Subject: Hose-fed drone for washing facades

Hello,

We build van-mounted washing rigs for cleaning contractors, and fit each one to the buildings that the contractor looks after. We need a drone that carries a washing lance up the facade, fed with water by a hose from the van. We expect to take 60 a year.

The pump works at up to 345 bar. Our 1/4 inch hose ends in a G1/4 swivel nut for a 60 degree cone. On the tallest buildings the hose and its water put 11 kg on the aircraft. Take-off mass with that load must stay within 25 kg, and the structure must bear lift of three times that weight. We rate endurance hovering without the hose, and need 40 minutes on a charge.

The jet must leave at least 400 mm ahead of any spinning blade, so that the pilot can work close to ledges. Many of the walls are glass. The aircraft must measure its distance to glass as well as to stone, and give the pilot a picture that can look ahead or straight down.

It works outdoors in its own spray, so we ask for IP55. It flies over streets under class C5. We therefore need a stop command that works even if the flight electronics have failed, and something that then slows the fall.

For the road it must pack into a rack space 750 mm long, wide and high. The lance may travel beside it. Apart from the hose nut, packing and setting up should need no tools.

Please send us a proposal, and say plainly where it falls short.

Regards,
Technical purchasing

The designer's answer:

**What 25 kg leaves for the aircraft**

With 11 kg of hose and water, the aircraft may weigh 14 kg with batteries. Three times take-off weight is 736 N, or 184 N at each of four arms. The other hard loads are 345 bar in the water line and the jet's recoil.

**Eight rotors on four arms**

Each of four single 20 inch propellers would have to lift 61 N just to hover at 25 kg. Eight on a flat ring would lift enough, but 508 mm discs need a ring of 254 / sin 22.5° = 664 mm radius, which pushes the blades forward and lengthens the lance. I stack the rotors in pairs. The lower rotor loses some lift in the upper one's wash, but four arms carry all eight.

I estimate 1,950 W for an empty hover at 3,800 rpm. That is 244 W a motor, or at most 0.61 N m. At 25 kg I expect about 4,950 rpm. Torque grows with the square of speed, so that takes about 1.0 N m, against 1.3 rated. The current with the hose is to be measured, because my upper estimate of it leaves the motors no margin. At 6,500 rpm the torque is about 1.8 N m, against a peak of 3, and total thrust is about 440 N. The motors are bought frameless outrunners on two sealed 8 x 16 x 5 bearings, and drive the propellers directly. Each has a 60 A controller in the pod.

**Folding without loading the latch**

With rotors spread the aircraft is about 1.3 m wide, so the arms must pack. Arms that unplug would put power contacts in the spray. Arms that fold upward would hang 184 N x 0.329 m = 61 N m on a finger latch, which is about 2.7 kN at a 23 mm lever. I fold them 75 degrees downward. Thrust then presses the socket's tail onto the floor of the hinge block, and the latch carries only the arm's weight and the shock of landing.

The floor's reaction acts about 14.6 mm from the pivot, so it is 4.1 kN and the pin sees 4.3 kN. Each 6 x 6 mm polymer bush carries 60 MPa, against 80 allowed. Block and socket are 7075 aluminium. The pin bends with 13,200 N mm / 17 mm³ = 776 MPa beside its tapped holes, so its 420 stainless must be hardened to a yield of about 1,300 MPa; the model doesn't say so yet. The 30 x 27 mm carbon tube sees 184 N x 275 mm / 912 mm³ = 55 MPa at the socket's mouth, against some 300 for such tubes.

The blades turn on steel bushes and fold back along the arm. A disc spring gives them friction, so they stay where they are put.

**Keeping 345 bar out of the lance's structure**

A steel pipe alone could be the lance, but at 10 mm diameter it would whip. A carbon tube alone would carry the pressure in its resin and might weep. I separate the jobs. A 25 x 22 mm carbon tube gives stiffness, with a second moment of area of 7,680 mm⁴ against the pipe's 373. A 10 x 7 mm liner of 316 stainless inside it holds the water. Its hoop stress is 34.5 MPa x (5² + 3.5²) / (5² - 3.5²) = 101 MPa, about half of yield. The fittings are welded on. The nozzle screws onto a solid stainless adapter, because a quick coupler rated at 350 bar would leave only 5 bar for the pump's surges.

The nozzle ends 1,050 mm ahead of centre and the front discs reach about 596 mm, which leaves 454 mm in level flight. A 1.2 mm jet at 345 bar passes 18 L/min at 263 m/s, so it recoils with 0.297 kg/s x 263 m/s = 78 N. Two hangers take this into the bay under the frame. The hose hangs from an eye bolt in the rear leg yoke, and the inlet's hexagon slides in a bush, so neither weight nor twist reaches the liner.

**A flat frame, and what 60 a year allows**

Two 3 mm decks stand 39 mm apart, with the hinge blocks, walls and pillars between them. The arm's 61 N m becomes a pair of 1.4 kN forces in the decks, or 240 N at each of a block's six screws per deck. Where a countersink leaves 1.3 mm of straight hole, that is 62 MPa, against about 150 for the laminate. Phenolic laminate is routed from sheet and insulates the power board's surroundings. A moulded shell would need large tools for 60 sets.

The rest follows the same rule:
- Hinge parts, pods and hubs are milled; pins, shafts and motor bases are turned.
- The canopy, bay, parachute boxes and keel are sintered nylon, which gives ribs, kerbs and louvres without tools. The larger housings are split to fit the chamber.
- Moulds are kept for the blades (960 a year), lamp lenses, skid caps and the clear camera cup. The blades are PA6-GF30, with their eyes cored out so that they freeze without voids.

**Seeing glass, and stopping when the electronics cannot**

A stereo camera can look through glass, so a radar measures beside it. The pilot's small camera tilts from 20 degrees up to straight down. It sits 20 mm to the left of the lance's axis, because straight above the lance it would lose a strip about 12 degrees wide in the middle of its picture. It weighs about 10 g within 10 mm of its axis, so it needs 0.001 N m of the servo's 0.12.

The termination unit has its own cell, receiver and wire. It switches off the supply to all eight controllers, then fires two 4 m² parachutes. These leave sideways between the lower rotor discs, which are 176 mm apart; the packs are 150 mm wide.

**Current in, water out**

Two 44.4 V, 12 Ah packs sit on the splayed legs. Full thrust takes about 220 A, and each pack's lead is fused at 150 A. Power and signal cables run inside the arm tubes, with slack for the fold.

I let spray drain instead of sealing every joint. The lower deck has two slots over the bay, the bay drains into the keel, and the keel drains below. Kerbs and drip loops protect the sockets there. Controllers and converters are potted, and the canopy's fan draws through louvres and a filter.

**Assembly and service**

The hinge blocks go onto the lower deck first, then the arms with their motors, the bay, yokes and hangers. The keel's units, power board, walls and legs follow, and the upper deck closes the frame. Flight electronics and canopy go on top. The liner is welded and proof-tested at 520 bar before it enters the lance. In service, five screws free the canopy and two star knobs release the lance. The keel drops off by four screws once the lance is out of its way.

**Check against the brief**

- Hose load of 11 kg within 25 kg: missed. I estimate the aircraft at 15.8 kg, not 14, which leaves 9.2 kg. It must lose 1.8 kg, and I see no cheap way: would a hose of 9.2 kg, filled, reach your tallest buildings?
- 40 minutes without the hose: missed. 1,066 Wh / 1,950 W = 33 minutes. More cells weigh 0.4 kg per 100 Wh and would cut the hose load further. Hover power grows with weight to the power 1.5, so with the added cells it is about 2,310 W. Forty minutes then take 1,540 Wh, or 1.9 kg more cells, which leaves 7.3 kg for the hose: would you make that trade? It keeps no charge in reserve and rests on my 1,950 W, so the hover power must be measured before the cells are chosen. At 25 kg I expect 100 to 135 A, so the 24 Ah last only 11 to 14 minutes.
- Three times take-off weight: to be load-tested. Arm tube, deck screws and, once its pin is hardened, the pivot hold by calculation; the pod's clamp and the decks are not yet calculated.
- 345 bar: to be proof-tested, because of the welds. The liner holds by calculation. So does the adapter, with 34.5 MPa x (11² + 6.58²) / (11² - 6.58²) = 73 MPa round its G1/4 thread. The aluminium nozzle takes 34.5 MPa x (6.5² + 5²) / (6.5² - 5²) = 134 MPa between flats and thread, against 240 at yield. The ceramic jet is rated at 500 bar, so the highest surge at your pump must be measured and stay below that. Changing the nozzle takes two spanners.
- Hose connection: met, G1/4 with a 60 degree cone.
- Jet 400 mm ahead of the blades: missed while washing. Level it is 454 mm, but the lean against the recoil leaves 461 mm x cos 18° - 245 mm x sin 18° = 363 mm to the upper discs, and less with a lighter hose. The lance must be longer, by a length to be worked out for your lightest hose.
- Distance to glass and stone: to be tested. Picture ahead: met. Picture straight down: met. The lance runs 105 mm below the lens and hides a strip from about 4 to 16 degrees to the right of the middle.
- IP55: to be tested.
- Class C5: open, as the conformity assessment is still to be done.
- Independent stop and slowed fall: provided, to be tested.
- Packed size: met, about 610 x 575 x 628 mm with the lance off.
- No tools: to be tested, because the star knobs turn against locking nuts.

Weak spots, all still open:
- Thrust is only 1.8 times the weight at 25 kg. One rotor gives about 55 N where a corner's even share is 61, so a motor failure at full load may end under the parachutes. The flight controller is still to be set to shift lift to the other diagonal when a motor fails. 2 x 40 N + 2 x 83 N = 246 N would hold 25 kg level, and a whole pair gives 110 N; the controller must be proved to do this at 25 kg, away from people, before release. The stronger pairs then need 1.0 x 83 / 61 = 1.36 N m a motor, above the 1.3 rated, so the test must last as long as the way down from your tallest building; if the motors overheat, they must be larger. The model that follows has neither the lower mass that the hose load calls for nor the added cells or longer lance, and can't be released before hose load, endurance and the lance's reach are settled, the surge at your pump is measured, and this test and all those in the list above are passed.
- The lance is fixed. Holding 78 N of recoil at 25 kg leans the aircraft 18 degrees forward, and the jet points down with it. A tilting mount would level it: do you need that?
- A folded arm has no catch, and rests on about 15 mm² of its stop. Some 220 N on the pod would dent it. It needs a wider stop, and a strap for the road.

design.py (build123d, millimetres) builds the pieces and their assembly, and ends with product, the parts list, where each made piece names the folder of its shop programs. Its other words: bodies: what moves as one, the first standing still; joins: how the copies of a body hold; joints: a tree, each at 0 in the pose drawn; stops: copies that meet at the end of a range; springs: their two ends; cables: drawn only; order: each copy with the way it comes from, and how far; show: about six seconds of the product at work; yearly: how many are made in a year; spec: the ratings, loads, sizes and flows of such a product; drives: what moves each axis; tools: tool points with their payload; balances: it walks, flies, swims or balances. Part 1 of 4:

FILE: design.py
"""Hose-fed facade cleaning drone: four folding arms, eight coaxial rotors, a lance toward -y."""
import math

from build123d import *


# Centre frame
LOWER_Z, UPPER_Z, DECK_T = 391, 433, 3
FRAME_GAP = UPPER_Z - LOWER_Z - DECK_T
DECK_END, WAIST, UPPER_WAIST = 167, 75, 118
SIDE_WALL_X, SIDE_WALL_L, SIDE_TABS = 69.5, 259, (-85, 0, 85)
END_WALL_Y, END_WALL_L, END_TABS, TAB_L = 160.5, 88, (0,), 30
WALL_POST, WALL_POST_X, WALL_POST_H, WALL_POST_THREAD, WALL_SCREW_Z = 8, 39, 14, 6, 10  # behind the end walls' screws
TAB_PLAY, TAB_LEAD, RELIEF_D = 0.1, 0.6, 3
PILLAR_D, PILLAR_THREAD, PILLAR_XY, SINK_D = 6, 9, (61, 45), 6.72
CABLE_WINDOW = (46, 0, 22, 56)  # x, y, width, length
LEAD_X, LEAD_PITCH, AUX_Y = 44, 9, 88  # holes for the battery leads, and slots for the keel's leads and the cooling air
AUX_SLOT = (24, 36)  # its rim drips outside the kerb below it
LEAD_D, LEAD_GROMMET, CABLE_GROMMET = 6, 10, 8  # the battery leads, and the holes that grommets sit in
BOARD_W, BOARD_L, BOARD_T, BOARD_LIFT, BOARD_XY = 108, 156, 2, 8, (48, 72)
ARM_SOCKET_XS, ARM_SOCKET_Y, ARM_SOCKET_PITCH = (16, 35), 69.5, 7.2  # one XT60 for each speed controller
ARM_HEADER, AUX_HEADERS, STOP_HEADER, LEAD_HOLE = (47, 42), ((20, -10), (20, 10)), (0, -64), 4.8
UNIT_HEADERS = {"computer": (30, 22), "radio": (30, -22), "controller": (-30, 22), "standby": (-30, 9), "radar": (-30, -22)}

# Arm hinge: origin on the pivot, x outward
HINGE_X, HINGE_Y, HINGE_Z = 104, 175, 406
SWEEP, DIHEDRAL, FOLD = 30, 6, 75
BLOCK_W, BLOCK_BACK, BLOCK_NOSE, BACK_T, FORK_W = 42, -58, 7.5, 5, 30
BLOCK_LOW, BLOCK_TOP = LOWER_Z + DECK_T - HINGE_Z, UPPER_Z - HINGE_Z
FLOOR_Z, FLOOR_END = -8, -6.5  # the floor carries the thrust, its end face stops the fold
BLOCK_SCREWS = [(x, y) for x in (-17, -35, -53) for y in (-18, 18)]
BRIDLE_SCREWS, LOOP_FOOT, LOOP_H, LOOP_W = BLOCK_SCREWS[:2], 2, 6.5, 7  # a parachute's bridle is made fast over each block
PIVOT_D, PIVOT_PLAY, BUSH_D, BUSH_L = 6, 0.04, 8, 6
END_THREAD, BLOCK_THREAD = 10, 9  # depth of the tapped holes in pins and shafts, and in the block
LATCH_X, LATCH_Z, LATCH_D, LATCH_TRAVEL = -23, 11, 6, 7
LATCH_L, LATCH_STUD, KNOB_D, KNOB_L, KNOB_NECK = BLOCK_W + 0.4, 8, 13, 11, (9, 5)
SPRING_D, SPRING_WIRE, SPRING_FREE = 5.5, 0.6, 36
SPRING_L = LATCH_X - LATCH_D / 2 - BLOCK_BACK - BACK_T
WIRE_NOTCH_W, WIRE_NOTCH_Z, WIRE_Z = 20, 16, 20.3

# Arm: origin on the pivot, x along the tube
ARM_D, ARM_BORE, ARM_RISE, ARM_REACH = 30, 27, 6, 329
SOCKET_D, SOCKET_END, COLLAR_D, COLLAR_X, SEAT_X = 36, 54, 38, 10, 14
EAR_TOP, EAR_PLAY = 20, 0.1
CABLE_WAY_D, CABLE_WAY_Z = 17.5, 9
EAR_GAP = FORK_W - 2 * (BUSH_L + EAR_PLAY)
LUG_W, LUG_LOW, LUG_X, PINCH_X, PINCH_Z = 12, -20.5, 27, (33, 48), -16.5
CROSS_X, SPOT = 26, 0.3
SLIT_W, SLIT_SAW, SLIT_AT = 1.2, 40, (33, -28)

# Motor pod: origin on the rotor axis in the parting plane, the arm toward -x
POD_D, POD_H, POD_WALL = 68, 23, 3
POD_SOCKET, POD_SEAT, POD_PAD, POD_NECK, POD_FACET = -80, -38, -48, 35, 9.5
POD_LUG_D, POD_LUG_H, POD_LUG_R, POD_LUG_ANGLE, POD_EAR = 9, 7.5, 37.5, 55, (-75.5, 21)
POD_GROOVES, POD_GROOVE_W, CLAMP_GAP, POD_WAY = (18.4, 20.6), 1.2, 0.5, 22
POD_LOCK_X, POD_DRAIN, POD_DRAIN_ANGLE = -54, 2.5, 140
POD_DRAIN_Z = POD_H - POD_WALL - POD_DRAIN / 2 - 0.1
POD_LUG = (POD_LUG_R * math.cos(math.radians(POD_LUG_ANGLE)), POD_LUG_R * math.sin(math.radians(POD_LUG_ANGLE)))
LAMP_W, LAMP_H, LAMP_FACE, LAMP_BACK, NOTCH_W, NOTCH_H, LAMP_DRAFT = 32, 19, 38, 25.5, 22, 13, 1
LAMP_BOARD, LAMP_PADS = (26, 15, 1.6), ((4.5, -3), (7, -3))
ESC_Y, ESC_Z, ESC_T, ESC_FLAT = 26, 14, 1.6, -15
ARM_L = ARM_REACH + POD_SEAT - SEAT_X

# Outrunner: origin on the face that seats on the pod
RING_H, RING_BREAK, CAN_H, MOTOR_TOP = 7.5, 0.3, 15, 31.5
BELL_Z = RING_H + 0.5 + CAN_H
PILOT_D, PILOT_H, POST_TOP = 22, 2, 24
MOTOR_PCD, PHASE_X, PHASE_D, GROMMET_D, GROMMET_LIP, PHASE_LEAD = 32, -26, 9, 12, 1.8, 3
STATOR_D, STACK_Z, STACK_H, SLOTS, MAGNETS = 59, 9.5, 11, 24, 28
CAN_BORE, MAGNET_BORE = 65, 60
SHAFT_D, BEARING_D, BEARING_W, BEARING_RING, BALL_PATH, BALL_D = 8, 16, 5, 10.6, 12, 2.4  # bearing 688
SEAT_D, JOURNAL_D, SHAFT_PRESS = BEARING_D + 0.02, SHAFT_D - 0.005, SHAFT_D + 0.03  # the bearings slip on and in, the bell is pressed
WAVE_D, WAVE_BORE, WAVE_T, WAVE_H = 15.6, 12.8, 0.2, 0.9  # the wave washer that preloads the sliding bearing
COLLAR_T, COLLAR_SPIGOT, COLLAR_BORE, SPACER_OD = 2, 1, 4.2, 10  # the collar under the shaft's screw
SHAFT_END, SHAFT_TOP, HEAD_D = COLLAR_SPIGOT + 0.2 - PILOT_H, MOTOR_TOP + 2, 12
SPACER_L = POST_TOP + PILOT_H - 2 * BEARING_W  # between the inner rings
POST_BORE, SHOULDER_D, RECESS, BASE_FLOOR, BELL_ROOF, BELL_LIP, CROWN_D = 14, 26, (39, 64), 1.5, 1.6, 2, 28
VENTS, VENT_W, VENT_ARC, VENT_SAW, VENT_DEPTH = 12, 1.2, 1, 20, 3.2
BASE_NOTCH_W, BASE_NOTCH_H = 12, 5.6
BASE_VENTS, BELL_VENTS, VENT_PATH = (2.4, 5), (24.3, 26.9), (POD_D + VENT_SAW) / 2 - VENT_DEPTH

# Folding propeller, 20 x 7.5 inch; a blade pulls on its bush with 1700 N at full speed: 24 MPa of bearing, 21 MPa across the eye
HUB_TOP, HUB_W, HUB_SCREW_Y, BLADE_X, ROOT_W, ROOT_T, CAP_D, CAP_T = 41.5, 18, 9, 17, 24, 7, 30, 2.5
BLADE_THREAD, BLADE_HOLE, BLADE_BUSH, BUSH_SEAT, THRUST_D, THRUST_T = 5, 5.2, 10, 1.5, 22, 0.5
NECK_T, ROOT_WEB, ROOT_CORE = 4.3, 2.6, (15.6, 19)
DISC_D, DISC_T, DISC_FREE, DISC_FITTED = 20, 0.5, 1.15, 0.8  # a disc spring sets the blade's friction, 220 N wet or dry
ROOT_Z = HUB_TOP + THRUST_T + ROOT_T / 2
DISC_Z = ROOT_Z + ROOT_T / 2 + THRUST_T
CAP_Z = DISC_Z + DISC_FITTED
HUB_T, HUB_SEAT, SPINE_TOP, BLADE_BUSH_L = 8.5, MOTOR_TOP + 6.5, CAP_Z - 0.5, CAP_Z - HUB_TOP + BUSH_SEAT
BLADE_ROWS = [  # x from the pivot, leading edge, trailing edge, pitch angle, thickness, rise
    (8, 10.5, -10.5, 0, 4.1, 0), (18, 11, -11.5, 2, 4.2, 0), (32, 14, -18, 15, 4.3, 0), (52, 18, -29, 20, 4.1, 0),
    (75, 20, -34, 18, 3.9, 0), (100, 19, -32, 15, 3.6, 0), (125, 18, -23, 12, 3.2, 0), (160, 15, -19, 10, 2.8, 0),
    (195, 12, -16, 8, 2.3, 0), (214, 9, -15, 8, 2, -1), (226, 2, -16, 8, 1.7, -4), (237, -10, -17, 8, 1.4, -10)]
BLADE_EDGE, BLADE_CAMBER, BLADE_STOW, GATE_X = 1, 0.04, 82, 0.5 - ROOT_W / 2
PARKED = [(96, 91), (93, 94), (82, 62), (80, 81)]  # upper and lower propeller of each arm

# Cross bay, keel and lance hangers: origin under the bay's floor
BAY_Z, BAY_Y, BAY_H, BAY_R, SKIN = 348, 122, 80, 12, 2
PRINT_HOLE = 3.8  # for 3 mm screws that stand far apart in printed pieces
BOX_X = WAIST + 0.5  # the bay is printed in three pieces
BOX_SCREWS = [(-115, 34), (-86, 7), (86, 7), (115, 34)]
BAY_DECK = LOWER_Z - BAY_Z
BAY_RIB_X, BAY_RIB_T, BAY_RIB_H = 62, 3, 10
BAY_SCREW, BAY_LEAD_X, SPACER_D = (60, 105), 106, 10
RIM_X, LID_X, LID_FACE, RIM_W, RIM_H, RIM_Z, RIM_R = 121, 133, 141, 260, 98, 47, 9
LID_SCREWS = [(y, z) for y in (-45, 45) for z in (3, 91)]
LID_PANEL, LID_EYE = (120, 50), (121, 49)
CELL_W, CELL_H, CELL_R, CELL_RIM, LID_BEAM, BRIDLE_W = 154, 66, 6, 4, 20, 20  # the parachute's dry cell
CELL_Z = BAY_H - SKIN - CELL_H / 2
TUNNEL_W, TUNNEL_H, TUNNEL_END, FIRING_Z = 26, 24, 118, 34  # the battery leads pass under the cell
KEEL_W, KEEL_SIDE, KEEL_LOW = 64, -28, -45
HANGER_T, HANGER_SCREW, HANGER_TOP_SCREW, HANGER_SIDE_SCREW, KEEL_SCREW = 33, (23, 34), (16, 140), (141, 21), (100, -6)
CONVERTER_Y, TERMINATOR_Y, KEEL_UNIT, KEEL_SOCKET = (0, 88), -88, (44, 52, 18), 5  # three cases hang in the keel
SOCKET_WAY, KERB_H, BAY_DRAIN_D, BAY_DRAIN_X = (12, 24), 6, 6, 26  # the bay drains past their sockets
FOOT_T, FOOT_INSET = 3, 4.5  # feet of the cased units
STUB_D, STUB_L = 7, 18  # the termination unit's aerial points down into the nylon keel
LEAD_Z, TIE_X, SADDLE_W, TIE_Z = 17, 70, 19.2, 10  # the battery leads are tied to a saddle in the bay

# Landing gear: origin on the skid, z up the leg, x outward
SKID_X, SKID_Z, SKID_D, SKID_L, SPLAY = 180, 13.5, 16, 500, 21
LEG_Y, LEG_D, LEG_FOOT, LEG_TOP, TUBE_WALL = 48, 20, 10, 345, 1
TEE_D, TEE_LOW, TEE_TOP, TEE_BOLT = 23, -10.5, 40, 30
SLEEVE_D, SLEEVE_END, SLEEVE_ROOT, YOKE_BOLT, YOKE_W, YOKE_T, YOKE_SCREW_X = 25, 300, 335, 320, 26, 10, 24
YOKE_SPOT_D, YOKE_SPOT = 9, 11.75  # spot faces for the leg bolt and its nut
PLATE_X, PLATE_SCREWS, STRAP_Y, STRAP_W, STRAP_T, PAD_T = 10.8, (135, 250), 77, 20, 2, 2
BATTERY_L, BATTERY_W, BATTERY_T, BATTERY_S = 190, 90, 65, 233
BATTERY_X = PLATE_X + DECK_T + PAD_T
PLUG_X, PLUG_Y, PLUG_W, PLUG_H, PLUG_L, SOCKET_L = 62, 32, 28, 13, 20, 26
SKID_CAP_D, SKID_CAP_L, SKID_CAP_GRIP, SKID_CAP_SQUEEZE = 27, 32, 23, 0.8

# Lance
LANCE_Z, LANCE_D, LANCE_BORE, LANCE_FRONT, LANCE_REAR = 273, 25, 22, -872, 149
HOSE_THREAD, HOSE_EYE, HOSE_RING = 6, 36, 8  # the hose hangs under the rear yoke and balances the lance
RING_Y, RING_D, RING_W, RING_PIN, TONGUE_W, NUT_POCKET = 138, 38, 22, 22.5, 16, 3.5
FITTING_AF, FITTING_HEX, STUD_D, STUD_ROOT, STUD_L = 22, 9, 13.157, 11, 12  # stud: G1/4
FITTING_SEAT, GLAND_D, GLAND_L, LINER_ENTRY = 7, 13.5, 7, 8  # the liner is welded into a socket in each fitting
INLET_AF, INLET_KEY, INLET_CONE, INLET_FLANGE = 14, 16, 10.4, 2  # the inlet slides in its bush as the liner warms and cools
LINER_D, LINER_WALL = 10, 1.5
LINER_FRONT = LANCE_FRONT + FITTING_SEAT + GLAND_L - LINER_ENTRY
LINER_L = LANCE_REAR + INLET_FLANGE - INLET_KEY - GLAND_L + LINER_ENTRY - LINER_FRONT
ADAPTER_AF, ADAPTER_HEX, ADAPTER_L, ADAPTER_BORE, NOZZLE_D, NOZZLE_L = 22, 18, 43, 5, 15, 123
ADAPTER_STUD, BONDED_T, WASHER_T = 12, 2, 1  # the adapter's thread, and the seals at its two ends
NOZZLE_RINGS, NOZZLE_THREAD, FLATS_AF, FLATS_L = (105, 110, 115), 13, 13, 14
MOUTH_D, CHAMBER_D, CHAMBER_L = 4, 9, 87
JET_D, JET_L = 1.2, 8  # the ceramic jet passes 18 L/min at 345 bar and recoils with 78 N
SIGHT_Y, SIGHT_Z, SIGHT_D, SIGHT_H, SIGHT_STUD, SIGHT_RIBS, SIGHT_SCREWS = -361, 27, 7, 16, 5, (3, 6.5, 10), (-22, 16.5)

# Canopy and what it carries: origin on the upper deck
TOP_Z = UPPER_Z + DECK_T
CANOPY_FRONT, GASKET_T, GASKET_GAP, FLANGE_W = -138, 2, 1.4, 7
CANOPY_ROWS = [  # z, half width, y where the tail begins, tail's half width, tail's end, corner radius
    (GASKET_GAP, 106, 20, 50, 147, 22), (72, 84, 20, 40, 145, 14), (110, 58, -5, 22, 142, 8)]
CANOPY_EARS = [(-112, -95), (112, -95), (-112, 5), (112, 5), (0, 153)]
EAR_T = 4
SEAM_Y = 30  # the canopy is printed in two pieces
FAN_Y, FAN_Z, FAN_S, FAN_T, FAN_PITCH, FAN_BORE = 136, 44, 40, 20, 32, 37.4  # it blows filtered air over the computer
FILTER_GAP, FILTER_T, LOUVRES, LOUVRE_W, LOUVRE_H = 2, 4, (-10.5, -3.5, 3.5, 10.5), 26, 4.8
BAR_L, BAR_D, BAR_H, BAR_Y, BAR_Z, BAR_SCREW_X = 202, 32, 37, -110, 119, 37.5
BAR_PAD, BAR_SEAL, BAR_SEAL_T, BAR_SEAL_GAP, BAR_WAY = (91, 22), (87, 18), 3, 2, (14, 8)
LENSES, LENS_D = (-75, -25, 75), 10
RADAR_W, RADAR_Y, RADAR_Z, RADAR_LEAN, RADAR_FACE, RADAR_SCREWS = 80, -188, 71, 10, 8, (-18, 20)
RADAR_BODY = (74, 72, 22)
BRACKET_Z, BRACKET_TOP, BRACKET_NOSE, BRACKET_SCREW = 8, 28, -243, (-172, 21)
NOSE_SCREWS = [(x, z) for z in (18, 46, 84) for x in (-25, 25)]
NOSE_WALL, NOSE_CABLES = 3, [(0, 18), (0, 62)]
CUP_Y, CUP_W, CUP_D, CUP_R, CUP_H, CUP_WALL, CUP_LID_T, CUP_LOBE = -218, 60, 50, 14, 44, 1.5, 4, (28.3, 23.3)
CUP_LOBE_D, CUP_LOBE_H, CUP_PIN, CUP_DRAFT = 7.5, 5, 2.5, 1
CUP_X = 20  # the camera looks down beside the lance
DAMPER_D, DAMPER_H, CUP_DAMPER, TILT_Z, PIVOT_ARM = 8, 10, (20, 15), -26, 16.6
CUP_LIP, CUP_CABLE_Y, CRADLE_W, HORN_W, HORN_R, HORN_T = 1.8, 12, 23.4, 5, 5, 2
AERIAL_X, AERIAL_YS, AERIAL_Z, AERIAL_OUT = 100, (-66, -22), 32, 26
BOOM_D, BOOM_Y, BOOM_Z, BOOM_L, GNSS_X = 15, 127, 96, 440, 229
PILOT_Y, PILOT_DAMPER = -20, (21, 32)  # flight controller
COMPUTER_Y, COMPUTER, RADIO_Y, RADIO, RECEIVER_Y, RECEIVER = 75, (100, 72, 34), -98, (76, 54, 18), 126, (56, 20, 14)

CUT = Mode.SUBTRACT


# ---------------------------------------------------------------- features that many pieces share
def corners(x, y):
    return [(x, y), (-x, y), (-x, -y), (x, -y)]


def turn(x, y, angle):
    a = math.radians(angle)
    return x * math.cos(a) - y * math.sin(a), x * math.sin(a) + y * math.cos(a)


def both_sides(half):
    """The points of an outline that is symmetric about x = 0."""
    return [*half, *[(-x, y) for x, y in reversed(half) if x]]


def boss(d, start, end, at=((0, 0),), on=Plane.XY, mode=Mode.ADD):
    with BuildSketch(on.offset(start), mode=Mode.PRIVATE) as s:
        with Locations(*at):
            Circle(d / 2)
    extrude(s.sketch, amount=end - start, dir=on.z_dir, mode=mode)


def bore(d, start, end, at=((0, 0),), on=Plane.XY):
    boss(d, start, end, at, on, CUT)


def pad(w, h, start, end, at=((0, 0),), r=0, on=Plane.XY, mode=Mode.ADD):
    with BuildSketch(on.offset(start), mode=Mode.PRIVATE) as s:
        with Locations(*at):
            RectangleRounded(w, h, r) if r else Rectangle(w, h)
    extrude(s.sketch, amount=end - start, dir=on.z_dir, mode=mode)


def pocket(w, h, start, end, at=((0, 0),), r=0, on=Plane.XY):
    pad(w, h, start, end, at, r, on, CUT)


def prism(points, start, end, r=0, on=Plane.XY, mode=Mode.ADD):
    with BuildSketch(on.offset(start), mode=Mode.PRIVATE) as s:
        Polygon(*points, align=None)
        if r:
            fillet(s.vertices(), r)
    extrude(s.sketch, amount=end - start, dir=on.z_dir, mode=mode)


def hexagon(across, start, end, mode=Mode.ADD):
    with BuildSketch(Plane.XY.offset(start), mode=Mode.PRIVATE) as s:
        RegularPolygon(across / 2, 6, major_radius=False)
    extrude(s.sketch, amount=end - start, dir=(0, 0, 1), mode=mode)


def turned(*points, mode=Mode.ADD):
    """A profile of (diameter, z) points, revolved about z."""
    with BuildSketch(Plane.XZ, mode=Mode.PRIVATE) as s:
        Polygon(*[(d / 2, z) for d, z in points], align=None)
    revolve(s.sketch, Axis.Z, mode=mode)


def sharp(sketch, hollow):
    """The inside (hollow) or outside corners of a sketch."""
    face = sketch.faces()[0]
    share = lambda v: sum(face.is_inside(Vector(v) + Vector(*turn(0.05, 0, 15 * k + 2))) for k in range(24))
    return [v for v in face.vertices() if (share(v) > 13 if hollow else share(v) < 11)]


def tube(d, inner, length):
    with BuildPart() as p:
        boss(d, 0, length)
        bore(inner, 0, length)
    return p.part


def push_grommet(hole, inner, panel):
    """The panel lies under z = 0, between the head and a barb."""
    low = -panel - GROMMET_LIP
    with BuildPart() as p:
        turned((inner, GROMMET_LIP), (hole + 2, GROMMET_LIP), (hole + 3.5, 0), (hole, 0), (hole, -panel), (hole + 1, -panel), (hole - 1, low), (inner, low))
    return p.part


def feet(size):
    return [(s * (size[0] / 2 - FOOT_INSET), s * (size[1] / 2 - FOOT_INSET)) for s in (-1, 1)]


FRONT = Plane.XZ  # x to the right, z up, normal toward -y
SIDE = Plane.YZ  # y to the right, z up, normal toward +x


# ---------------------------------------------------------------- centre frame
def at_hinge(x, y):
    """A point of the hinge at +x, +y, in the deck's plan."""
    dx, dy = turn(x, y, SWEEP)
    return HINGE_X + dx, HINGE_Y + dy


DECK_SCREWS = [p for x, y in BLOCK_SCREWS for p in corners(*at_hinge(x, y))]
SUNK_SCREWS = [p for at in BLOCK_SCREWS if at not in BRIDLE_SCREWS for p in corners(*at_hinge(*at))] + corners(*PILLAR_XY)
WALL_POSTS = corners(WALL_POST_X, END_WALL_Y - (DECK_T + WALL_POST) / 2)
YOKE_SCREWS = corners(YOKE_SCREW_X, LEG_Y)
UNIT_SCREWS = [(x, y + at) for at, size in ((COMPUTER_Y, COMPUTER), (RADIO_Y, RADIO), (RECEIVER_Y, RECEIVER)) for x, y in feet(size)]
PILOT_SCREWS = [(x, y + PILOT_Y) for x, y in corners(*PILOT_DAMPER)]
DECK_NUTS = CANOPY_EARS + UNIT_SCREWS + PILOT_SCREWS


def deck(lobe_end, waist):
    """The plate that both decks start from, with the slots for the walls' tabs."""
    edge = BLOCK_W / 2 + 2
    slope = math.tan(math.radians(SWEEP))
    inner, outer = at_hinge(lobe_end, edge), at_hinge(lobe_end, -edge)
    quarter = [(waist, outer[1] - (outer[0] - waist) * slope), outer, inner, (inner[0] - (inner[1] - DECK_END) / slope, DECK_END)]
    if outer[0] - waist < 8:
        quarter[:2] = [(waist, outer[1] + (outer[0] - waist) / slope)]
    with BuildSketch(mode=Mode.PRIVATE) as s:
        Polygon(*both_sides([*[(x, -y) for x, y in reversed(quarter)], *quarter]), align=None)
        fillet(s.vertices(), 4)
        with Locations(*[Location((x, y), 90) for x in (-SIDE_WALL_X, SIDE_WALL_X) for y in SIDE_TABS],
                       *[(x, y) for x in END_TABS for y in (-END_WALL_Y, END_WALL_Y)]):
            Rectangle(TAB_L + TAB_PLAY, DECK_T + 0.2, mode=CUT)
            with GridLocations(TAB_L + TAB_PLAY - RELIEF_D, 0, 2, 1):
                SlotCenterToCenter(DECK_T + 0.2, RELIEF_D, rotation=90, mode=CUT)  # relief for the cutter
    extrude(s.sketch, amount=DECK_T, dir=(0, 0, 1))


def make_lower_deck():
    with BuildPart() as p:
        deck(FLOOR_END - 5, WAIST)  # clear of the folded socket
        bore(3.4, 0, DECK_T, DECK_SCREWS + WALL_POSTS + corners(*PILLAR_XY) + corners(*BAY_SCREW) + corners(*HANGER_TOP_SCREW) + corners(*BOARD_XY))
        bore(5.5, 0, DECK_T, YOKE_SCREWS)
        bore(LEAD_GROMMET, 0, DECK_T, corners(LEAD_X, LEAD_PITCH))
        pocket(*AUX_SLOT, 0, DECK_T, [(0, -AUX_Y), (0, AUX_Y)], 6)
    return p.part


def make_upper_deck():
    x, y, w, l = CABLE_WINDOW
    with BuildPart() as p:
        deck(BLOCK_NOSE - 1, UPPER_WAIST)
        bore(3.4, 0, DECK_T, DECK_SCREWS)
        with Locations(*[(*at, DECK_T) for at in SUNK_SCREWS]):
            CounterSinkHole(1.7, SINK_D / 2, counter_sink_angle=90)
        bore(4.2, 0, DECK_T, DECK_NUTS)
        pocket(w, l, 0, DECK_T, [(-x, y), (x, y)], 8)
    return p.part


def wall(length, tabs):
    with BuildSketch(mode=Mode.PRIVATE) as s:
        Rectangle(length, FRAME_GAP)
        with Locations(*[(x, 0) for x in tabs]):
            Rectangle(TAB_L, FRAME_GAP + 2 * DECK_T - 0.4)
            with GridLocations(TAB_L + RELIEF_D, FRAME_GAP, 2, 2):
                Circle(RELIEF_D / 2, mode=CUT)  # relief for the cutter
        chamfer([v for v in s.vertices() if abs(v.Y) > FRAME_GAP / 2 + 2], TAB_LEAD)
    return s.sketch


def make_side_wall():
    with BuildPart() as p:
        extrude(wall(SIDE_WALL_L, SIDE_TABS), amount=DECK_T, dir=(0, 0, 1))
    return p.part


WALL_SCREWS = [(x, WALL_SCREW_Z - FRAME_GAP / 2) for x in (-WALL_POST_X, WALL_POST_X)]


def make_end_wall():
    with BuildPart() as p:
        extrude(wall(END_WALL_L, END_TABS), amount=DECK_T, dir=(0, 0, 1))
        bore(3.4, 0, DECK_T, WALL_SCREWS)
    return p.part


def make_wall_post():
    with BuildPart() as p:
        pad(WALL_POST, WALL_POST, 0, WALL_POST_H)
        bore(3, 0, WALL_POST_THREAD)
        bore(3, -WALL_POST, WALL_POST, [(0, WALL_SCREW_Z)], FRONT)
    return p.part


def make_bridle_loop():
    half = BRIDLE_SCREWS[1][1]
    with BuildPart() as p:
        prism(both_sides([(half + 4, 0), (half + 4, LOOP_FOOT), (half - 3, LOOP_FOOT), (half - 4, LOOP_H)]), -LOOP_W / 2, LOOP_W / 2, 0.8, SIDE)
        pocket(BRIDLE_W + 1, 5, -LOOP_W, LOOP_W, r=1.5, on=SIDE)
        bore(3.4, 0, LOOP_FOOT, [(0, -half), (0, half)])
    return p.part


def make_deck_pillar():
    with BuildPart() as p:
        boss(PILLAR_D, 0, FRAME_GAP)
        chamfer(p.edges().filter_by(GeomType.CIRCLE), 0.3)
        bore(3, 0, PILLAR_THREAD)
        bore(3, FRAME_GAP - PILLAR_THREAD, FRAME_GAP)
    return p.part


def make_lead_grommet():
    return push_grommet(LEAD_GROMMET, LEAD_D, DECK_T)


def make_power_board():
    with BuildPart() as p:
        pad(BOARD_W, BOARD_L, 0, BOARD_T)
        bore(3.2, 0, BOARD_T, corners(*BOARD_XY))
        bore(LEAD_HOLE, 0, BOARD_T, corners(LEAD_X, LEAD_PITCH))
    return p.part


# ---------------------------------------------------------------- arm hinge
def make_hinge_block():
    length = BLOCK_NOSE - BLOCK_BACK
    with BuildPart() as p:
        with BuildSketch(FRONT):
            with BuildLine():
                Polyline((0, -BLOCK_NOSE), (FLOOR_END, -BLOCK_NOSE), (FLOOR_END, BLOCK_LOW), (BLOCK_BACK, BLOCK_LOW), (BLOCK_BACK, BLOCK_TOP),
                         (BLOCK_NOSE, BLOCK_TOP), (BLOCK_NOSE, 0))
                RadiusArc((BLOCK_NOSE, 0), (0, -BLOCK_NOSE), BLOCK_NOSE)
            make_face()
            fillet(vertices().sort_by_distance((FLOOR_END, -BLOCK_NOSE))[0], 2.6)
        extrude(amount=BLOCK_W / 2, both=True)
        pocket(2 * length, FORK_W, FLOOR_Z, BLOCK_TOP, [(BLOCK_BACK + BACK_T + length, 0)], 6.5)
        pocket(length, FORK_W, BLOCK_LOW, FLOOR_Z, [(FLOOR_END + length / 2, 0)])
        pocket(20, WIRE_NOTCH_W, WIRE_NOTCH_Z, BLOCK_TOP, [(BLOCK_BACK, 0)])
        with BuildSketch(FRONT):
            Circle(PIVOT_D / 2)
            with Locations((LATCH_X - LATCH_TRAVEL / 2, LATCH_Z)):
                SlotCenterToCenter(LATCH_TRAVEL, LATCH_D + 0.1)
            with Locations((-11, LATCH_Z)):
                SlotOverall(13, LATCH_D)  # window on the catch
        extrude(amount=BLOCK_W / 2, both=True, mode=CUT)
        bore(3.4, BLOCK_BACK, BLOCK_BACK + BACK_T, [(0, LATCH_Z)], SIDE)
        bore(3, BLOCK_LOW, BLOCK_LOW + BLOCK_THREAD, BLOCK_SCREWS)
        bore(3, BLOCK_TOP - BLOCK_THREAD, BLOCK_TOP, BLOCK_SCREWS)
    return p.part


def make_arm_socket():
    level = lambda x, z: turn(x, z, -DIHEDRAL)  # a point that is set out from the block
    ledge = LATCH_Z - LATCH_D / 2 - 0.1
    fold, droop = math.radians(FOLD), math.radians(FOLD - DIHEDRAL)
    # From its knee to its root each folded ear lies flat on the floor's end face
    knee = level((FLOOR_END - FLOOR_Z * math.sin(fold)) / math.cos(fold), FLOOR_Z)
    root = (COLLAR_X, (FLOOR_END - COLLAR_X * math.cos(droop)) / math.sin(droop))
    axis = [(0, ARM_RISE)]
    with BuildPart() as p:
        with BuildSketch(FRONT):
            Polygon(root, (COLLAR_X, EAR_TOP), (-12, EAR_TOP), level(LATCH_X + 3.3, 15), level(LATCH_X + 3.3, ledge), level(LATCH_X - 2, ledge),
                    level(LATCH_X - 2, 4), level(LATCH_X + 3, FLOOR_Z), knee, align=None)
            fillet([vertices().sort_by_distance(at)[0] for at in (level(LATCH_X + 3.3, ledge), knee)], 3.1)
        extrude(amount=FORK_W / 2 - EAR_PLAY, both=True)
        boss(COLLAR_D, -30, COLLAR_X, axis, SIDE, Mode.INTERSECT)
        pocket(EAR_GAP, 60, -30, COLLAR_X, on=SIDE)
        boss(COLLAR_D, COLLAR_X, SEAT_X, axis, SIDE)
        with BuildSketch(SIDE.offset(SEAT_X)) as s:
            with Locations(*axis):
                Circle(SOCKET_D / 2)
            Rectangle(LUG_W, -LUG_LOW, align=(Align.CENTER, Align.MAX))
            fillet(sharp(s, True), 5.2)
        extrude(amount=SOCKET_END - SEAT_X)
        pocket(LUG_X - COLLAR_X, 20, -LUG_W, LUG_W, [((LUG_X + COLLAR_X) / 2, ARM_RISE - COLLAR_D / 2 - 10)], 3.2, FRONT)
        bore(ARM_D, SEAT_X, SOCKET_END, axis, SIDE)
        bore(CABLE_WAY_D, COLLAR_X, SEAT_X, [(0, CABLE_WAY_Z)], SIDE)  # cable way
        with Locations(Location((SOCKET_END, 0, ARM_RISE), (0, 90, 0))):
            Cone(ARM_D / 2, ARM_D / 2 + 0.5, 0.5, align=(Align.CENTER, Align.CENTER, Align.MAX), mode=CUT)
        bore(BUSH_D, -FORK_W, FORK_W, on=FRONT)
        pocket(100, SLIT_SAW, -SLIT_W / 2, SLIT_W / 2, [(SLIT_AT[0] + 50 - SLIT_SAW / 2, SLIT_AT[1])], SLIT_SAW / 2 - 0.01, FRONT)
        bore(3.4, 0, LUG_W, [(x, PINCH_Z) for x in PINCH_X], FRONT)
        bore(3, -LUG_W, 0, [(x, PINCH_Z) for x in PINCH_X], FRONT)
        bore(3, -SOCKET_D, SOCKET_D, [(CROSS_X, ARM_RISE)], FRONT)
        for side in (-1, 1):
            bore(6, side * (SOCKET_D / 2 - SPOT), side * SOCKET_D, [(CROSS_X, ARM_RISE)], FRONT)
    return p.part


def make_pivot_pin():
    with BuildPart() as p:
        boss(PIVOT_D - PIVOT_PLAY, -BLOCK_W / 2, BLOCK_W / 2)
        chamfer(p.edges().filter_by(GeomType.CIRCLE), 0.3)
        bore(4, -BLOCK_W / 2, END_THREAD - BLOCK_W / 2)
        bore(4, BLOCK_W / 2 - END_THREAD, BLOCK_W / 2)
    return p.part


def make_pivot_bush():
    return tube(BUSH_D + 0.04, PIVOT_D, BUSH_L)


def make_cable_clamp():
    """A rubber saddle in the block's notch; the upper deck presses it onto the arm's cables."""
    height = BLOCK_TOP - WIRE_NOTCH_Z
    with BuildPart() as p:
        pad(WIRE_NOTCH_W, height, 0, BACK_T, [(0, height / 2)])
        pocket(8, 16, 0, BACK_T, r=1.5)
        pocket(13.4, 2.8, 0, BACK_T, [(0, WIRE_Z - WIRE_NOTCH_Z)], 1.3)  # the signal cable lies on either side
    return p.part


def make_cable_bush():
    with BuildPart() as p:
        d, grip = CABLE_WAY_D, SEAT_X - COLLAR_X
        turned((15, 1.2), (d + 2, 1.2), (d + 2, 0), (d + 0.04, 0), (d + 0.04, -grip), (d - 1, -grip - 1), (15, -grip - 1))
    return p.part


def make_latch_bolt():
    shoulder, end = LATCH_L / 2, LATCH_L / 2 + LATCH_STUD
    with BuildPart() as p:
        half = [(LATCH_D, shoulder), (3, shoulder), (3, shoulder + 1.3), (4, shoulder + 1.8), (4, end - 0.5), (3, end), (0, end)]
        turned(*half, *[(d, -z) for d, z in reversed(half)])
        bore(3, -LATCH_D, LATCH_D, on=SIDE)
    return p.part


def make_latch_knob():
    with BuildPart() as p:
        turned((4, 0), (KNOB_NECK[0], 0), KNOB_NECK, (KNOB_D, KNOB_NECK[1] + 2), (KNOB_D, KNOB_L - 1), (KNOB_D - 2, KNOB_L), (7, KNOB_L), (4, KNOB_L - 1.5))
    return p.part


def make_latch_spring():
    return tube(SPRING_D, SPRING_D - 2 * SPRING_WIRE, SPRING_L)


def make_arm_tube():
    with BuildPart() as p:
        add(tube(ARM_D, ARM_BORE, ARM_L))
        bore(3.1, -ARM_D, ARM_D, [(0, CROSS_X - SEAT_X)], FRONT)  # both cross holes are drilled in one jig, and set the rotors' axis
        bore(3.1, -ARM_D, ARM_D, [(0, ARM_REACH + POD_LOCK_X - SEAT_X)], SIDE)
    return p.part


# ---------------------------------------------------------------- motor pod
MOTOR_SCREWS = [turn(MOTOR_PCD / 2, 0, 45 + 90 * k) for k in range(4)]
HUB_SCREWS = [(0, -HUB_SCREW_Y), (0, HUB_SCREW_Y)]
ESC_SCREWS = [(0, -ESC_Y), (0, ESC_Y)]


def make_pod_half():
    room = POD_H - POD_WALL
    with BuildPart() as p:
        boss(POD_D, 0, POD_H)
        for z in POD_GROOVES:
            turned((POD_D - 2, z), (POD_D, z), (POD_D, z + POD_GROOVE_W), (POD_D - 2, z + POD_GROOVE_W), mode=CUT)
        for height, lugs in ((POD_NECK / 2, False), (POD_LUG_H, True)):
            with BuildSketch() as s:
                Circle(POD_D / 2)
                Rectangle(-POD_SOCKET, POD_NECK, align=(Align.MAX, Align.CENTER))
                if lugs:
                    with Locations(*[(x, side * y) for x, y in (POD_LUG, POD_EAR) for side in (-1, 1)]):
                        Circle(POD_LUG_D / 2)
                    with Locations((POD_EAR[0], 0)):
                        Rectangle(POD_LUG_D, 2 * POD_EAR[1])
                fillet([v for v in sharp(s, True) if v.X > POD_EAR[0]], 3.2)
            extrude(amount=height)
        for side in (-1, 1):
            edge = POD_NECK / 2
            y, z, r = side * (edge + 0.2), edge - POD_FACET - 0.2, POD_FACET + 0.2
            prism([(y - r, edge), (y, z), (y + r, edge)], POD_SOCKET, POD_PAD, on=SIDE, mode=CUT)
            with Locations((POD_PAD, y, z)):  # the chamfer runs out
                Cone(0, r, r, align=(Align.CENTER, Align.CENTER, Align.MIN), mode=CUT)
        with BuildSketch() as s:
            Circle(POD_D / 2 - POD_WALL)
            with Locations((0, -ESC_Y - 2), (0, ESC_Y + 2)):
                Circle(6, mode=CUT)
            fillet(sharp(s, False), 3.2)
        extrude(amount=room, mode=CUT)
        bore(POD_D - 2 * POD_WALL, 0, ESC_Z)
        bore(ARM_D, POD_SOCKET, POD_SEAT, on=SIDE)
        pocket(26, POD_WAY, 0, POD_WAY / 2, [(POD_SEAT + 6, 0)], 4)  # cable way
        pocket(20, NOTCH_W + 0.4, 0, NOTCH_H / 2 + 0.2, [(POD_D / 2, 0)])
        pocket(2 * (POD_SEAT - POD_SOCKET), 60, 0, CLAMP_GAP, [(POD_SOCKET, 0)])
        bore(PILOT_D + 0.05, room, POD_H)
        bore(4.5, room, POD_H, MOTOR_SCREWS)
        bore(GROMMET_D, room - 0.2, POD_H, [(PHASE_X, 0)])
        bore(3, ESC_Z, POD_H, ESC_SCREWS)
        bore(3.4, 0, POD_LUG_H, [POD_LUG, POD_EAR])
        bore(3, 0, POD_LUG_H, [(x, -y) for x, y in (POD_LUG, POD_EAR)])
        bore(3, 0, POD_NECK / 2, [(POD_LOCK_X, 0)])
        bore(POD_DRAIN, 0, POD_D / 2, [(0, POD_DRAIN_Z)], SIDE.rotated((0, 0, POD_DRAIN_ANGLE)))
    return p.part


def lamp_room():
    """The hollow round the LEDs, which a side core forms."""
    with BuildPart() as p:
        with BuildSketch(SIDE.offset(LAMP_BACK)):
            RectangleRounded(NOTCH_W - 2.6, NOTCH_H - 2.6, 2)
        extrude(amount=LAMP_FACE - LAMP_BACK - 2.5, taper=LAMP_DRAFT)
    return p.part


def make_lamp_lens():
    inner, outer, lean = POD_D - 2 * POD_WALL - 0.3, POD_D + 0.3, math.tan(math.radians(LAMP_DRAFT))
    wide, neck = 2 * LAMP_H * lean, (NOTCH_W - NOTCH_H * lean) / 2
    with BuildPart() as p:
        with BuildSketch(SIDE.offset(LAMP_BACK)):
            SlotOverall(LAMP_W, LAMP_H)
        extrude(amount=LAMP_FACE - LAMP_BACK)
        fillet(p.faces().sort_by(Axis.X)[-1].edges(), 3)
        prism([(0, -LAMP_H), (LAMP_FACE - wide / 2, -LAMP_H), (LAMP_FACE - 0.02, 0), (LAMP_FACE - wide / 2, LAMP_H), (0, LAMP_H)], -LAMP_W, LAMP_W,
              on=FRONT, mode=Mode.INTERSECT)
        turned((inner - wide, -LAMP_H), (outer + wide, -LAMP_H), (outer, 0), (outer + wide, LAMP_H), (inner - wide, LAMP_H), (inner, 0), mode=CUT)
        prism(both_sides([(neck, -NOTCH_H / 2), (NOTCH_W / 2, 0), (neck, NOTCH_H / 2)]), LAMP_BACK, POD_D / 2 + 1, on=SIDE)
        add(lamp_room(), mode=CUT)
    return p.part


def make_lamp_board():
    with BuildPart() as p:
        pad(LAMP_BOARD[0], LAMP_BOARD[1], 0, LAMP_BOARD[2])
    return p.part


def make_speed_controller():
    with BuildPart() as p:
        boss(46, 0, ESC_T)
        pocket(20, 46, 0, ESC_T, [(ESC_FLAT - 10, 0)])  # the phase leads come round this edge to their pads on the open face
        pad(8, 2 * ESC_Y + 8, 0, ESC_T, r=3.9)
        bore(3.2, 0, ESC_T, ESC_SCREWS)
        pad(6, 5, ESC_T, ESC_T + 1.2, [(x, y) for x in (-9, -1) for y in (-8, 0, 8)])  # the three half bridges
        pad(7, 7, -1, 0, [(12, 0)])  # controller
        boss(10, -10, 0, [(8, -13), (8, 13)])  # link capacitors
    return p.part


def vents(rows):
    with BuildSketch(*[Plane.XY.offset(z) for z in rows], mode=Mode.PRIVATE) as s:
        for k in range(VENTS):
            SlotArc(Edge.make_circle(VENT_PATH, start_angle=360 * k / VENTS, end_angle=360 * k / VENTS + VENT_ARC), VENT_SAW)
    extrude(s.sketch, amount=VENT_W, dir=(0, 0, 1), mode=CUT)


def make_motor_base():
    low, top = -PILOT_H, POST_TOP
    with BuildPart() as p:
        turned((SEAT_D + 0.6, low), (PILOT_D - 0.6, low), (PILOT_D, low + 0.3), (PILOT_D, 0), (POD_D - 2 * RING_BREAK, 0), (POD_D, RING_BREAK),
               (POD_D, RING_H - RING_BREAK), (POD_D - 2 * RING_BREAK, RING_H), (SHOULDER_D, RING_H), (SHOULDER_D, STACK_Z), (PILOT_D, STACK_Z),
               (PILOT_D, top - 0.5), (PILOT_D - 1, top), (SEAT_D + 0.6, top), (SEAT_D, top - 0.3), (SEAT_D, top - BEARING_W), (POST_BORE, top - BEARING_W),
               (POST_BORE, low + BEARING_W + WAVE_H), (SEAT_D, low + BEARING_W + WAVE_H), (SEAT_D, low + 0.3))
        turned((RECESS[0], BASE_FLOOR), (RECESS[1], BASE_FLOOR), (RECESS[1], RING_H), (RECESS[0], RING_H), mode=CUT)
        vents(BASE_VENTS)
        pocket(BASE_NOTCH_W, 12, 0, BASE_NOTCH_H, [(0, POD_D / 2)], 3)
        bore(4, 0, RING_H, MOTOR_SCREWS)
        bore(PHASE_D, 0, BASE_FLOOR, [(PHASE_X, 0)])
    return p.part


def make_motor_bell():
    top = BELL_Z + RING_H
    with BuildPart() as p:
        turned((SHAFT_D, POST_TOP), (BEARING_RING - 0.2, POST_TOP), (BEARING_RING - 0.2, POST_TOP + 1), (SHOULDER_D, POST_TOP + 1),
               (SHOULDER_D, top - BELL_ROOF), (CAN_BORE - 2, top - BELL_ROOF), (CAN_BORE - 2, BELL_Z - BELL_LIP), (CAN_BORE - 0.05, BELL_Z - BELL_LIP),
               (CAN_BORE - 0.05, BELL_Z), (POD_D, BELL_Z),
               (POD_D, top - 0.5), (POD_D - 1, top), (CROWN_D, top), (CROWN_D, MOTOR_TOP), (SHAFT_D + 0.6, MOTOR_TOP), (SHAFT_D, MOTOR_TOP - 0.3))
        vents(BELL_VENTS)
        bore(3, POST_TOP, MOTOR_TOP, HUB_SCREWS)
    return p.part


def make_motor_shaft():
    end = SHAFT_END
    with BuildPart() as p:
        turned((4, end), (SHAFT_D - 0.6, end), (JOURNAL_D, end + 0.3), (JOURNAL_D, POST_TOP), (SHAFT_PRESS, POST_TOP + 0.5), (SHAFT_PRESS, MOTOR_TOP),
               (HEAD_D, MOTOR_TOP), (HEAD_D, SHAFT_TOP - 0.4), (HEAD_D - 0.8, SHAFT_TOP), (0, SHAFT_TOP), (0, end + END_THREAD), (4, end + END_THREAD))
    return p.part


def make_stator():
    with BuildPart() as p:
        with BuildSketch(Plane.XY.offset(STACK_Z)):
            Circle(20)
            with PolarLocations(24, SLOTS):
                Rectangle(9, 2.6)
            with PolarLocations(STATOR_D / 2 - 0.9, SLOTS):
                Rectangle(1.5, 6.2)
            Circle(PILOT_D / 2 + 0.02, mode=CUT)
            with PolarLocations(15.5, 6):
                Circle(2.8, mode=CUT)
        extrude(amount=STACK_H)
        with Locations((0, 0, STACK_Z + STACK_H / 2)), PolarLocations(24, SLOTS):
            Box(6.6, 5.1, STACK_H + 3.4)  # coils
    return p.part


def make_magnet_ring():
    with BuildPart() as p:
        boss(POD_D, BELL_Z - CAN_H, BELL_Z)
        bore(CAN_BORE, BELL_Z - CAN_H, BELL_Z)
        with Locations((0, 0, STACK_Z + STACK_H / 2)), PolarLocations(MAGNET_BORE / 2 + 1.4, MAGNETS):
            Box(2.8, 5.4, STACK_H)
    return p.part


def make_phase_grommet():
    with BuildPart() as p:
        boss(GROMMET_D, 0, GROMMET_LIP)
        boss(GROMMET_D, -BASE_FLOOR - GROMMET_LIP, -BASE_FLOOR)
        fillet(p.edges(), 0.4 * GROMMET_LIP)
        boss(PHASE_D, -BASE_FLOOR, 0)
        bore(6.5, -BASE_FLOOR - GROMMET_LIP, GROMMET_LIP)
    return p.part


def make_bearing_spacer():
    """The shaft's screw clamps bell and inner rings through it, and not through the balls."""
    return tube(SPACER_OD, SHAFT_D + 0.1, SPACER_L)


def make_shaft_collar():
    """Centred in the inner ring by its spigot, so that it bears all round."""
    with BuildPart() as p:
        turned((COLLAR_BORE, -COLLAR_SPIGOT), (SHAFT_D - 0.7, -COLLAR_SPIGOT), (SHAFT_D - 0.1, 0.3 - COLLAR_SPIGOT), (SHAFT_D - 0.1, 0), (SPACER_OD, 0),
               (SPACER_OD, COLLAR_T), (COLLAR_BORE, COLLAR_T))
    return p.part


def make_wave_washer():
    wave = (WAVE_H - WAVE_T) / 2
    rim = lambda d: Edge.make_spline([(*turn(d / 2, 0, a), wave + wave * math.cos(math.radians(3 * a))) for a in range(0, 360, 10)], periodic=True)
    with BuildPart() as p:
        extrude(Face.make_surface_from_curves(rim(WAVE_BORE), rim(WAVE_D)), amount=WAVE_T, dir=(0, 0, 1))
    return p.part


def make_bearing_inner():
    with BuildPart() as p:
        add(tube(BEARING_RING, SHAFT_D, BEARING_W))
        with Locations((0, 0, BEARING_W / 2)):
            Torus(BALL_PATH / 2, BALL_D / 2)  # the row of balls
    return p.part


def make_bearing_outer():
    with BuildPart() as p:
        add(tube(BEARING_D, BEARING_RING + 0.2, BEARING_W))
        with Locations((0, 0, BEARING_W / 2)):
            Torus(BALL_PATH / 2, BALL_D / 2 + 0.03, mode=CUT)
    return p.part


# ---------------------------------------------------------------- propeller
BLADE_PINS = [(-BLADE_X, 0), (BLADE_X, 0)]

def make_propeller_hub():
    with BuildPart() as p:
        boss(CROWN_D, MOTOR_TOP, HUB_TOP)
        with BuildSketch(Plane.XY.offset(HUB_TOP - HUB_T)) as s:
            Circle(CROWN_D / 2)
            SlotCenterToCenter(2 * BLADE_X, HUB_W)
            fillet(sharp(s, True), 4.2)
        extrude(amount=HUB_T)
        with BuildSketch(Plane.XY.offset(HUB_TOP)):  # the spine stops the blades when they fold
            Circle(CROWN_D / 2)
            Rectangle(2 * BLADE_X - ROOT_W - 0.2, CROWN_D, mode=Mode.INTERSECT)
        extrude(amount=SPINE_TOP - HUB_TOP)
        bore(HEAD_D + 0.05, MOTOR_TOP, SHAFT_TOP + 0.2)
        bore(3.4, MOTOR_TOP, HUB_SEAT, HUB_SCREWS)
        bore(6, HUB_SEAT, SPINE_TOP, HUB_SCREWS)
        bore(BLADE_THREAD, HUB_TOP - HUB_T, HUB_TOP, BLADE_PINS)
        bore(BLADE_BUSH + 0.1, HUB_TOP - BUSH_SEAT, HUB_TOP, BLADE_PINS)
    return p.part


def make_propeller_cap():
    taper = math.degrees(math.asin((CAP_D - HUB_W) / 2 / BLADE_X))
    end, middle = turn(0, HUB_W / 2, -taper), turn(0, CAP_D / 2, -taper)
    with BuildPart() as p:
        with BuildSketch():
            with Locations(*BLADE_PINS):
                Circle(HUB_W / 2)
            Circle(CAP_D / 2)
            Polygon(*[(x * sx, y * sy) for sx, sy in corners(1, 1) for x, y in ((BLADE_X + end[0], end[1]), middle)[::sx * sy]], align=None)
            Circle(6, mode=CUT)
        extrude(amount=CAP_T)
        bore(BLADE_HOLE, 0, CAP_T, BLADE_PINS)
    return p.part


def make_blade_bush():
    """The screw is tightened on cap, bush and hub; the blade turns on the bush."""
    with BuildPart() as p:
        add(tube(BLADE_BUSH, BLADE_HOLE, BLADE_BUSH_L))
        chamfer(p.edges().filter_by(GeomType.CIRCLE).group_by(SortBy.RADIUS)[-1], 0.3)
    return p.part


def make_thrust_washer():
    return tube(THRUST_D, BLADE_BUSH + 0.2, THRUST_T)


def make_disc_spring():
    with BuildPart() as p:
        turned((DISC_D, 0), (DISC_D, DISC_T), (BLADE_BUSH + 0.2, DISC_FREE), (BLADE_BUSH + 0.2, DISC_FREE - DISC_T))
    return p.part


def blade_sections(hand, count=22):
    """Upper and lower skin, from the leading to the trailing edge, at even steps along the blade."""
    curves = [Edge.make_spline([(row[0], row[k]) for row in BLADE_ROWS], parameters=[row[0] for row in BLADE_ROWS]) for k in range(1, 6)]
    first, last = BLADE_ROWS[0][0], BLADE_ROWS[-1][0]
    for step in range(count):
        x = first + (last - first) * step / (count - 1)
        lead, trail, pitch, thick, rise = (c.geom_adaptor().Value(x).Y() for c in curves)
        camber = BLADE_CAMBER * (lead - trail) * min((x - first) / 50, 1)
        skins = []
        for side in (1, -1):
            skin = []
            for f in (0, 0.05, 0.15, 0.3, 0.5, 0.75, 1):
                y = lead + (trail - lead) * f
                half = BLADE_EDGE / 2 + (thick - BLADE_EDGE) * 1.3 * math.sqrt(f) * (1 - f)
                skin.append(Vector(x, hand * y, rise + y * math.tan(math.radians(pitch)) + 4 * camber * f * (1 - f) + side * half))
            skins.append(skin)
        yield skins


def skin_line(points):
    return Edge.make_spline(points, parameters=[0, 0.12, 0.25, 0.4, 0.58, 0.8, 1])


def blade_root():
    with BuildPart() as p:
        with BuildSketch():
            Circle(ROOT_W / 2)
        extrude(amount=ROOT_T / 2, both=True, taper=1)
        with BuildSketch():
            Rectangle(14, ROOT_W - 1, align=(Align.MIN, Align.CENTER))
        extrude(amount=NECK_T / 2, both=True, taper=1)
        for side in (-1, 1):  # the eye is cored out under both thrust washers, so that it freezes without voids
            face, web = side * ROOT_T / 2, side * ROOT_WEB / 2
            turned((ROOT_CORE[0], face), (ROOT_CORE[1], face), (ROOT_CORE[1] - 0.2, web), (ROOT_CORE[0] + 0.2, web), mode=CUT)
        pocket(2, ROOT_W, -ROOT_T, ROOT_T, [(GATE_X - 1, 0)])  # the gate is dressed flush
    return p.part


def blade(hand):
    wires = [Wire([skin_line(up), Edge.make_line(up[-1], low[-1]), skin_line(low), Edge.make_line(low[0], up[0])]) for up, low in blade_sections(hand)]
    with BuildPart() as p:
        add(Solid.make_loft(wires))
        add(blade_root())
        bore(BLADE_BUSH + 0.2, -ROOT_T, ROOT_T)
    return p.part


def make_blade_ccw():
    return blade(1)


def make_blade_cw():
    return blade(-1)


# ---------------------------------------------------------------- cross bay
def bay_outline(grow, top, on):
    """The bay's section across x, rounded at the floor."""
    with BuildSketch(on, mode=Mode.PRIVATE) as s:
        with Locations((0, (top - grow) / 2)):
            Rectangle(2 * (BAY_Y + grow), top + grow)
        fillet(s.vertices().group_by(Axis.Y)[0], BAY_R + grow)
    return s.sketch


KEEL_UNIT_SCREWS = [(x, at - y) for at in (*CONVERTER_Y, TERMINATOR_Y) for x, y in feet(KEEL_UNIT)]


def make_bay():
    """The room under the lower deck, between the two parachute boxes."""
    with BuildPart() as p:
        extrude(bay_outline(0, BAY_DECK, SIDE), amount=BOX_X, both=True)
        extrude(bay_outline(-SKIN, BAY_H, SIDE), amount=BOX_X, both=True, mode=CUT)
        for side in (-1, 1):  # ribs tie the screw posts to the floor and the end walls
            extrude(bay_outline(0, BAY_DECK, SIDE.offset(side * BAY_RIB_X)), amount=BAY_RIB_T / 2, both=True)
        pocket(2 * BAY_SCREW[1], 2 * BAY_DECK, -BOX_X, BOX_X, [(0, BAY_RIB_H + BAY_DECK)], 20, SIDE)
        pad(2 * HANGER_SCREW[0] + 14, 8, BAY_DECK - 17, BAY_DECK, [(0, 4 - BAY_Y), (0, BAY_Y - 4)])
        pad(2 * BAY_RIB_X, 6, BAY_DECK - 12, BAY_DECK, [(0, 3 - BAY_Y), (0, BAY_Y - 3)])  # beams take the lance's recoil to the ribs
        boss(8, SKIN, BAY_DECK, corners(*BAY_SCREW))
        for side in (-1, 1):
            bore(5, side * (BAY_Y - 8), side * BAY_Y, [(x, HANGER_SCREW[1]) for x in (-HANGER_SCREW[0], HANGER_SCREW[0])], FRONT)
            pad(10, 10, side * (BOX_X - 12), side * BOX_X, BOX_SCREWS, on=SIDE)
            bore(2.3, side * (BOX_X - 12), side * BOX_X, BOX_SCREWS, SIDE)
        bore(2.3, BAY_DECK - 12, BAY_DECK, corners(*BAY_SCREW))
        bore(SPACER_D + 0.4, 0, SKIN, YOKE_SCREWS)
        bore(HOSE_THREAD + 2, 0, SKIN, [(0, LEG_Y)])
        boss(9, 0, 9, KEEL_UNIT_SCREWS)
        bore(4, 0, 7, KEEL_UNIT_SCREWS)
        sockets = [(0, y) for y in (*CONVERTER_Y, TERMINATOR_Y)]
        pad(SOCKET_WAY[0] + 2 * SKIN, SOCKET_WAY[1] + 2 * SKIN, SKIN, SKIN + KERB_H, sockets, 4 + SKIN)  # kerbs
        pocket(*SOCKET_WAY, 0, SKIN + KERB_H, sockets, 4)
        bore(BAY_DRAIN_D, 0, SKIN, corners(BAY_DRAIN_X, AUX_Y))  # drains into the keel, beside the cases
        pad(7.5, 10, KEEL_SCREW[1] - 5, 0, corners(KEEL_W / 2 - SKIN - 3.95, KEEL_SCREW[0]))  # lugs for the keel
        bore(2.3, -KEEL_W / 2, KEEL_W / 2, [(side * KEEL_SCREW[0], KEEL_SCREW[1]) for side in (-1, 1)], SIDE)
        pad(7.5, 26, HANGER_SIDE_SCREW[1] - 5, HANGER_SIDE_SCREW[1] + 4.8, corners(KEEL_W / 2 - 7.95, BAY_Y + 11))  # and for the hangers' sides
        bore(2.3, -KEEL_W / 2, KEEL_W / 2, [(side * HANGER_SIDE_SCREW[0], HANGER_SIDE_SCREW[1]) for side in (-1, 1)], SIDE)
        pad(8, SADDLE_W, SKIN, LEAD_Z - LEAD_D / 2, [(-TIE_X, 0), (TIE_X, 0)])
        pocket(4.4, SADDLE_W, TIE_Z - 2, TIE_Z, [(-TIE_X, 0), (TIE_X, 0)])
    return p.part


def make_cable_tie():
    high = LEAD_Z + LEAD_D / 2 - TIE_Z
    with BuildPart() as p:
        pad(SADDLE_W + 2.4, high + 2.4, -1.8, 1.8, [(0, TIE_Z + high / 2)], 1.2, SIDE)
        pad(5, 4, -2.8, 2.8, [(0, TIE_Z + high + 2)], 0.5, SIDE)  # head
        pocket(SADDLE_W, high, -2.8, 2.8, [(0, TIE_Z + high / 2)], on=SIDE)
    return p.part
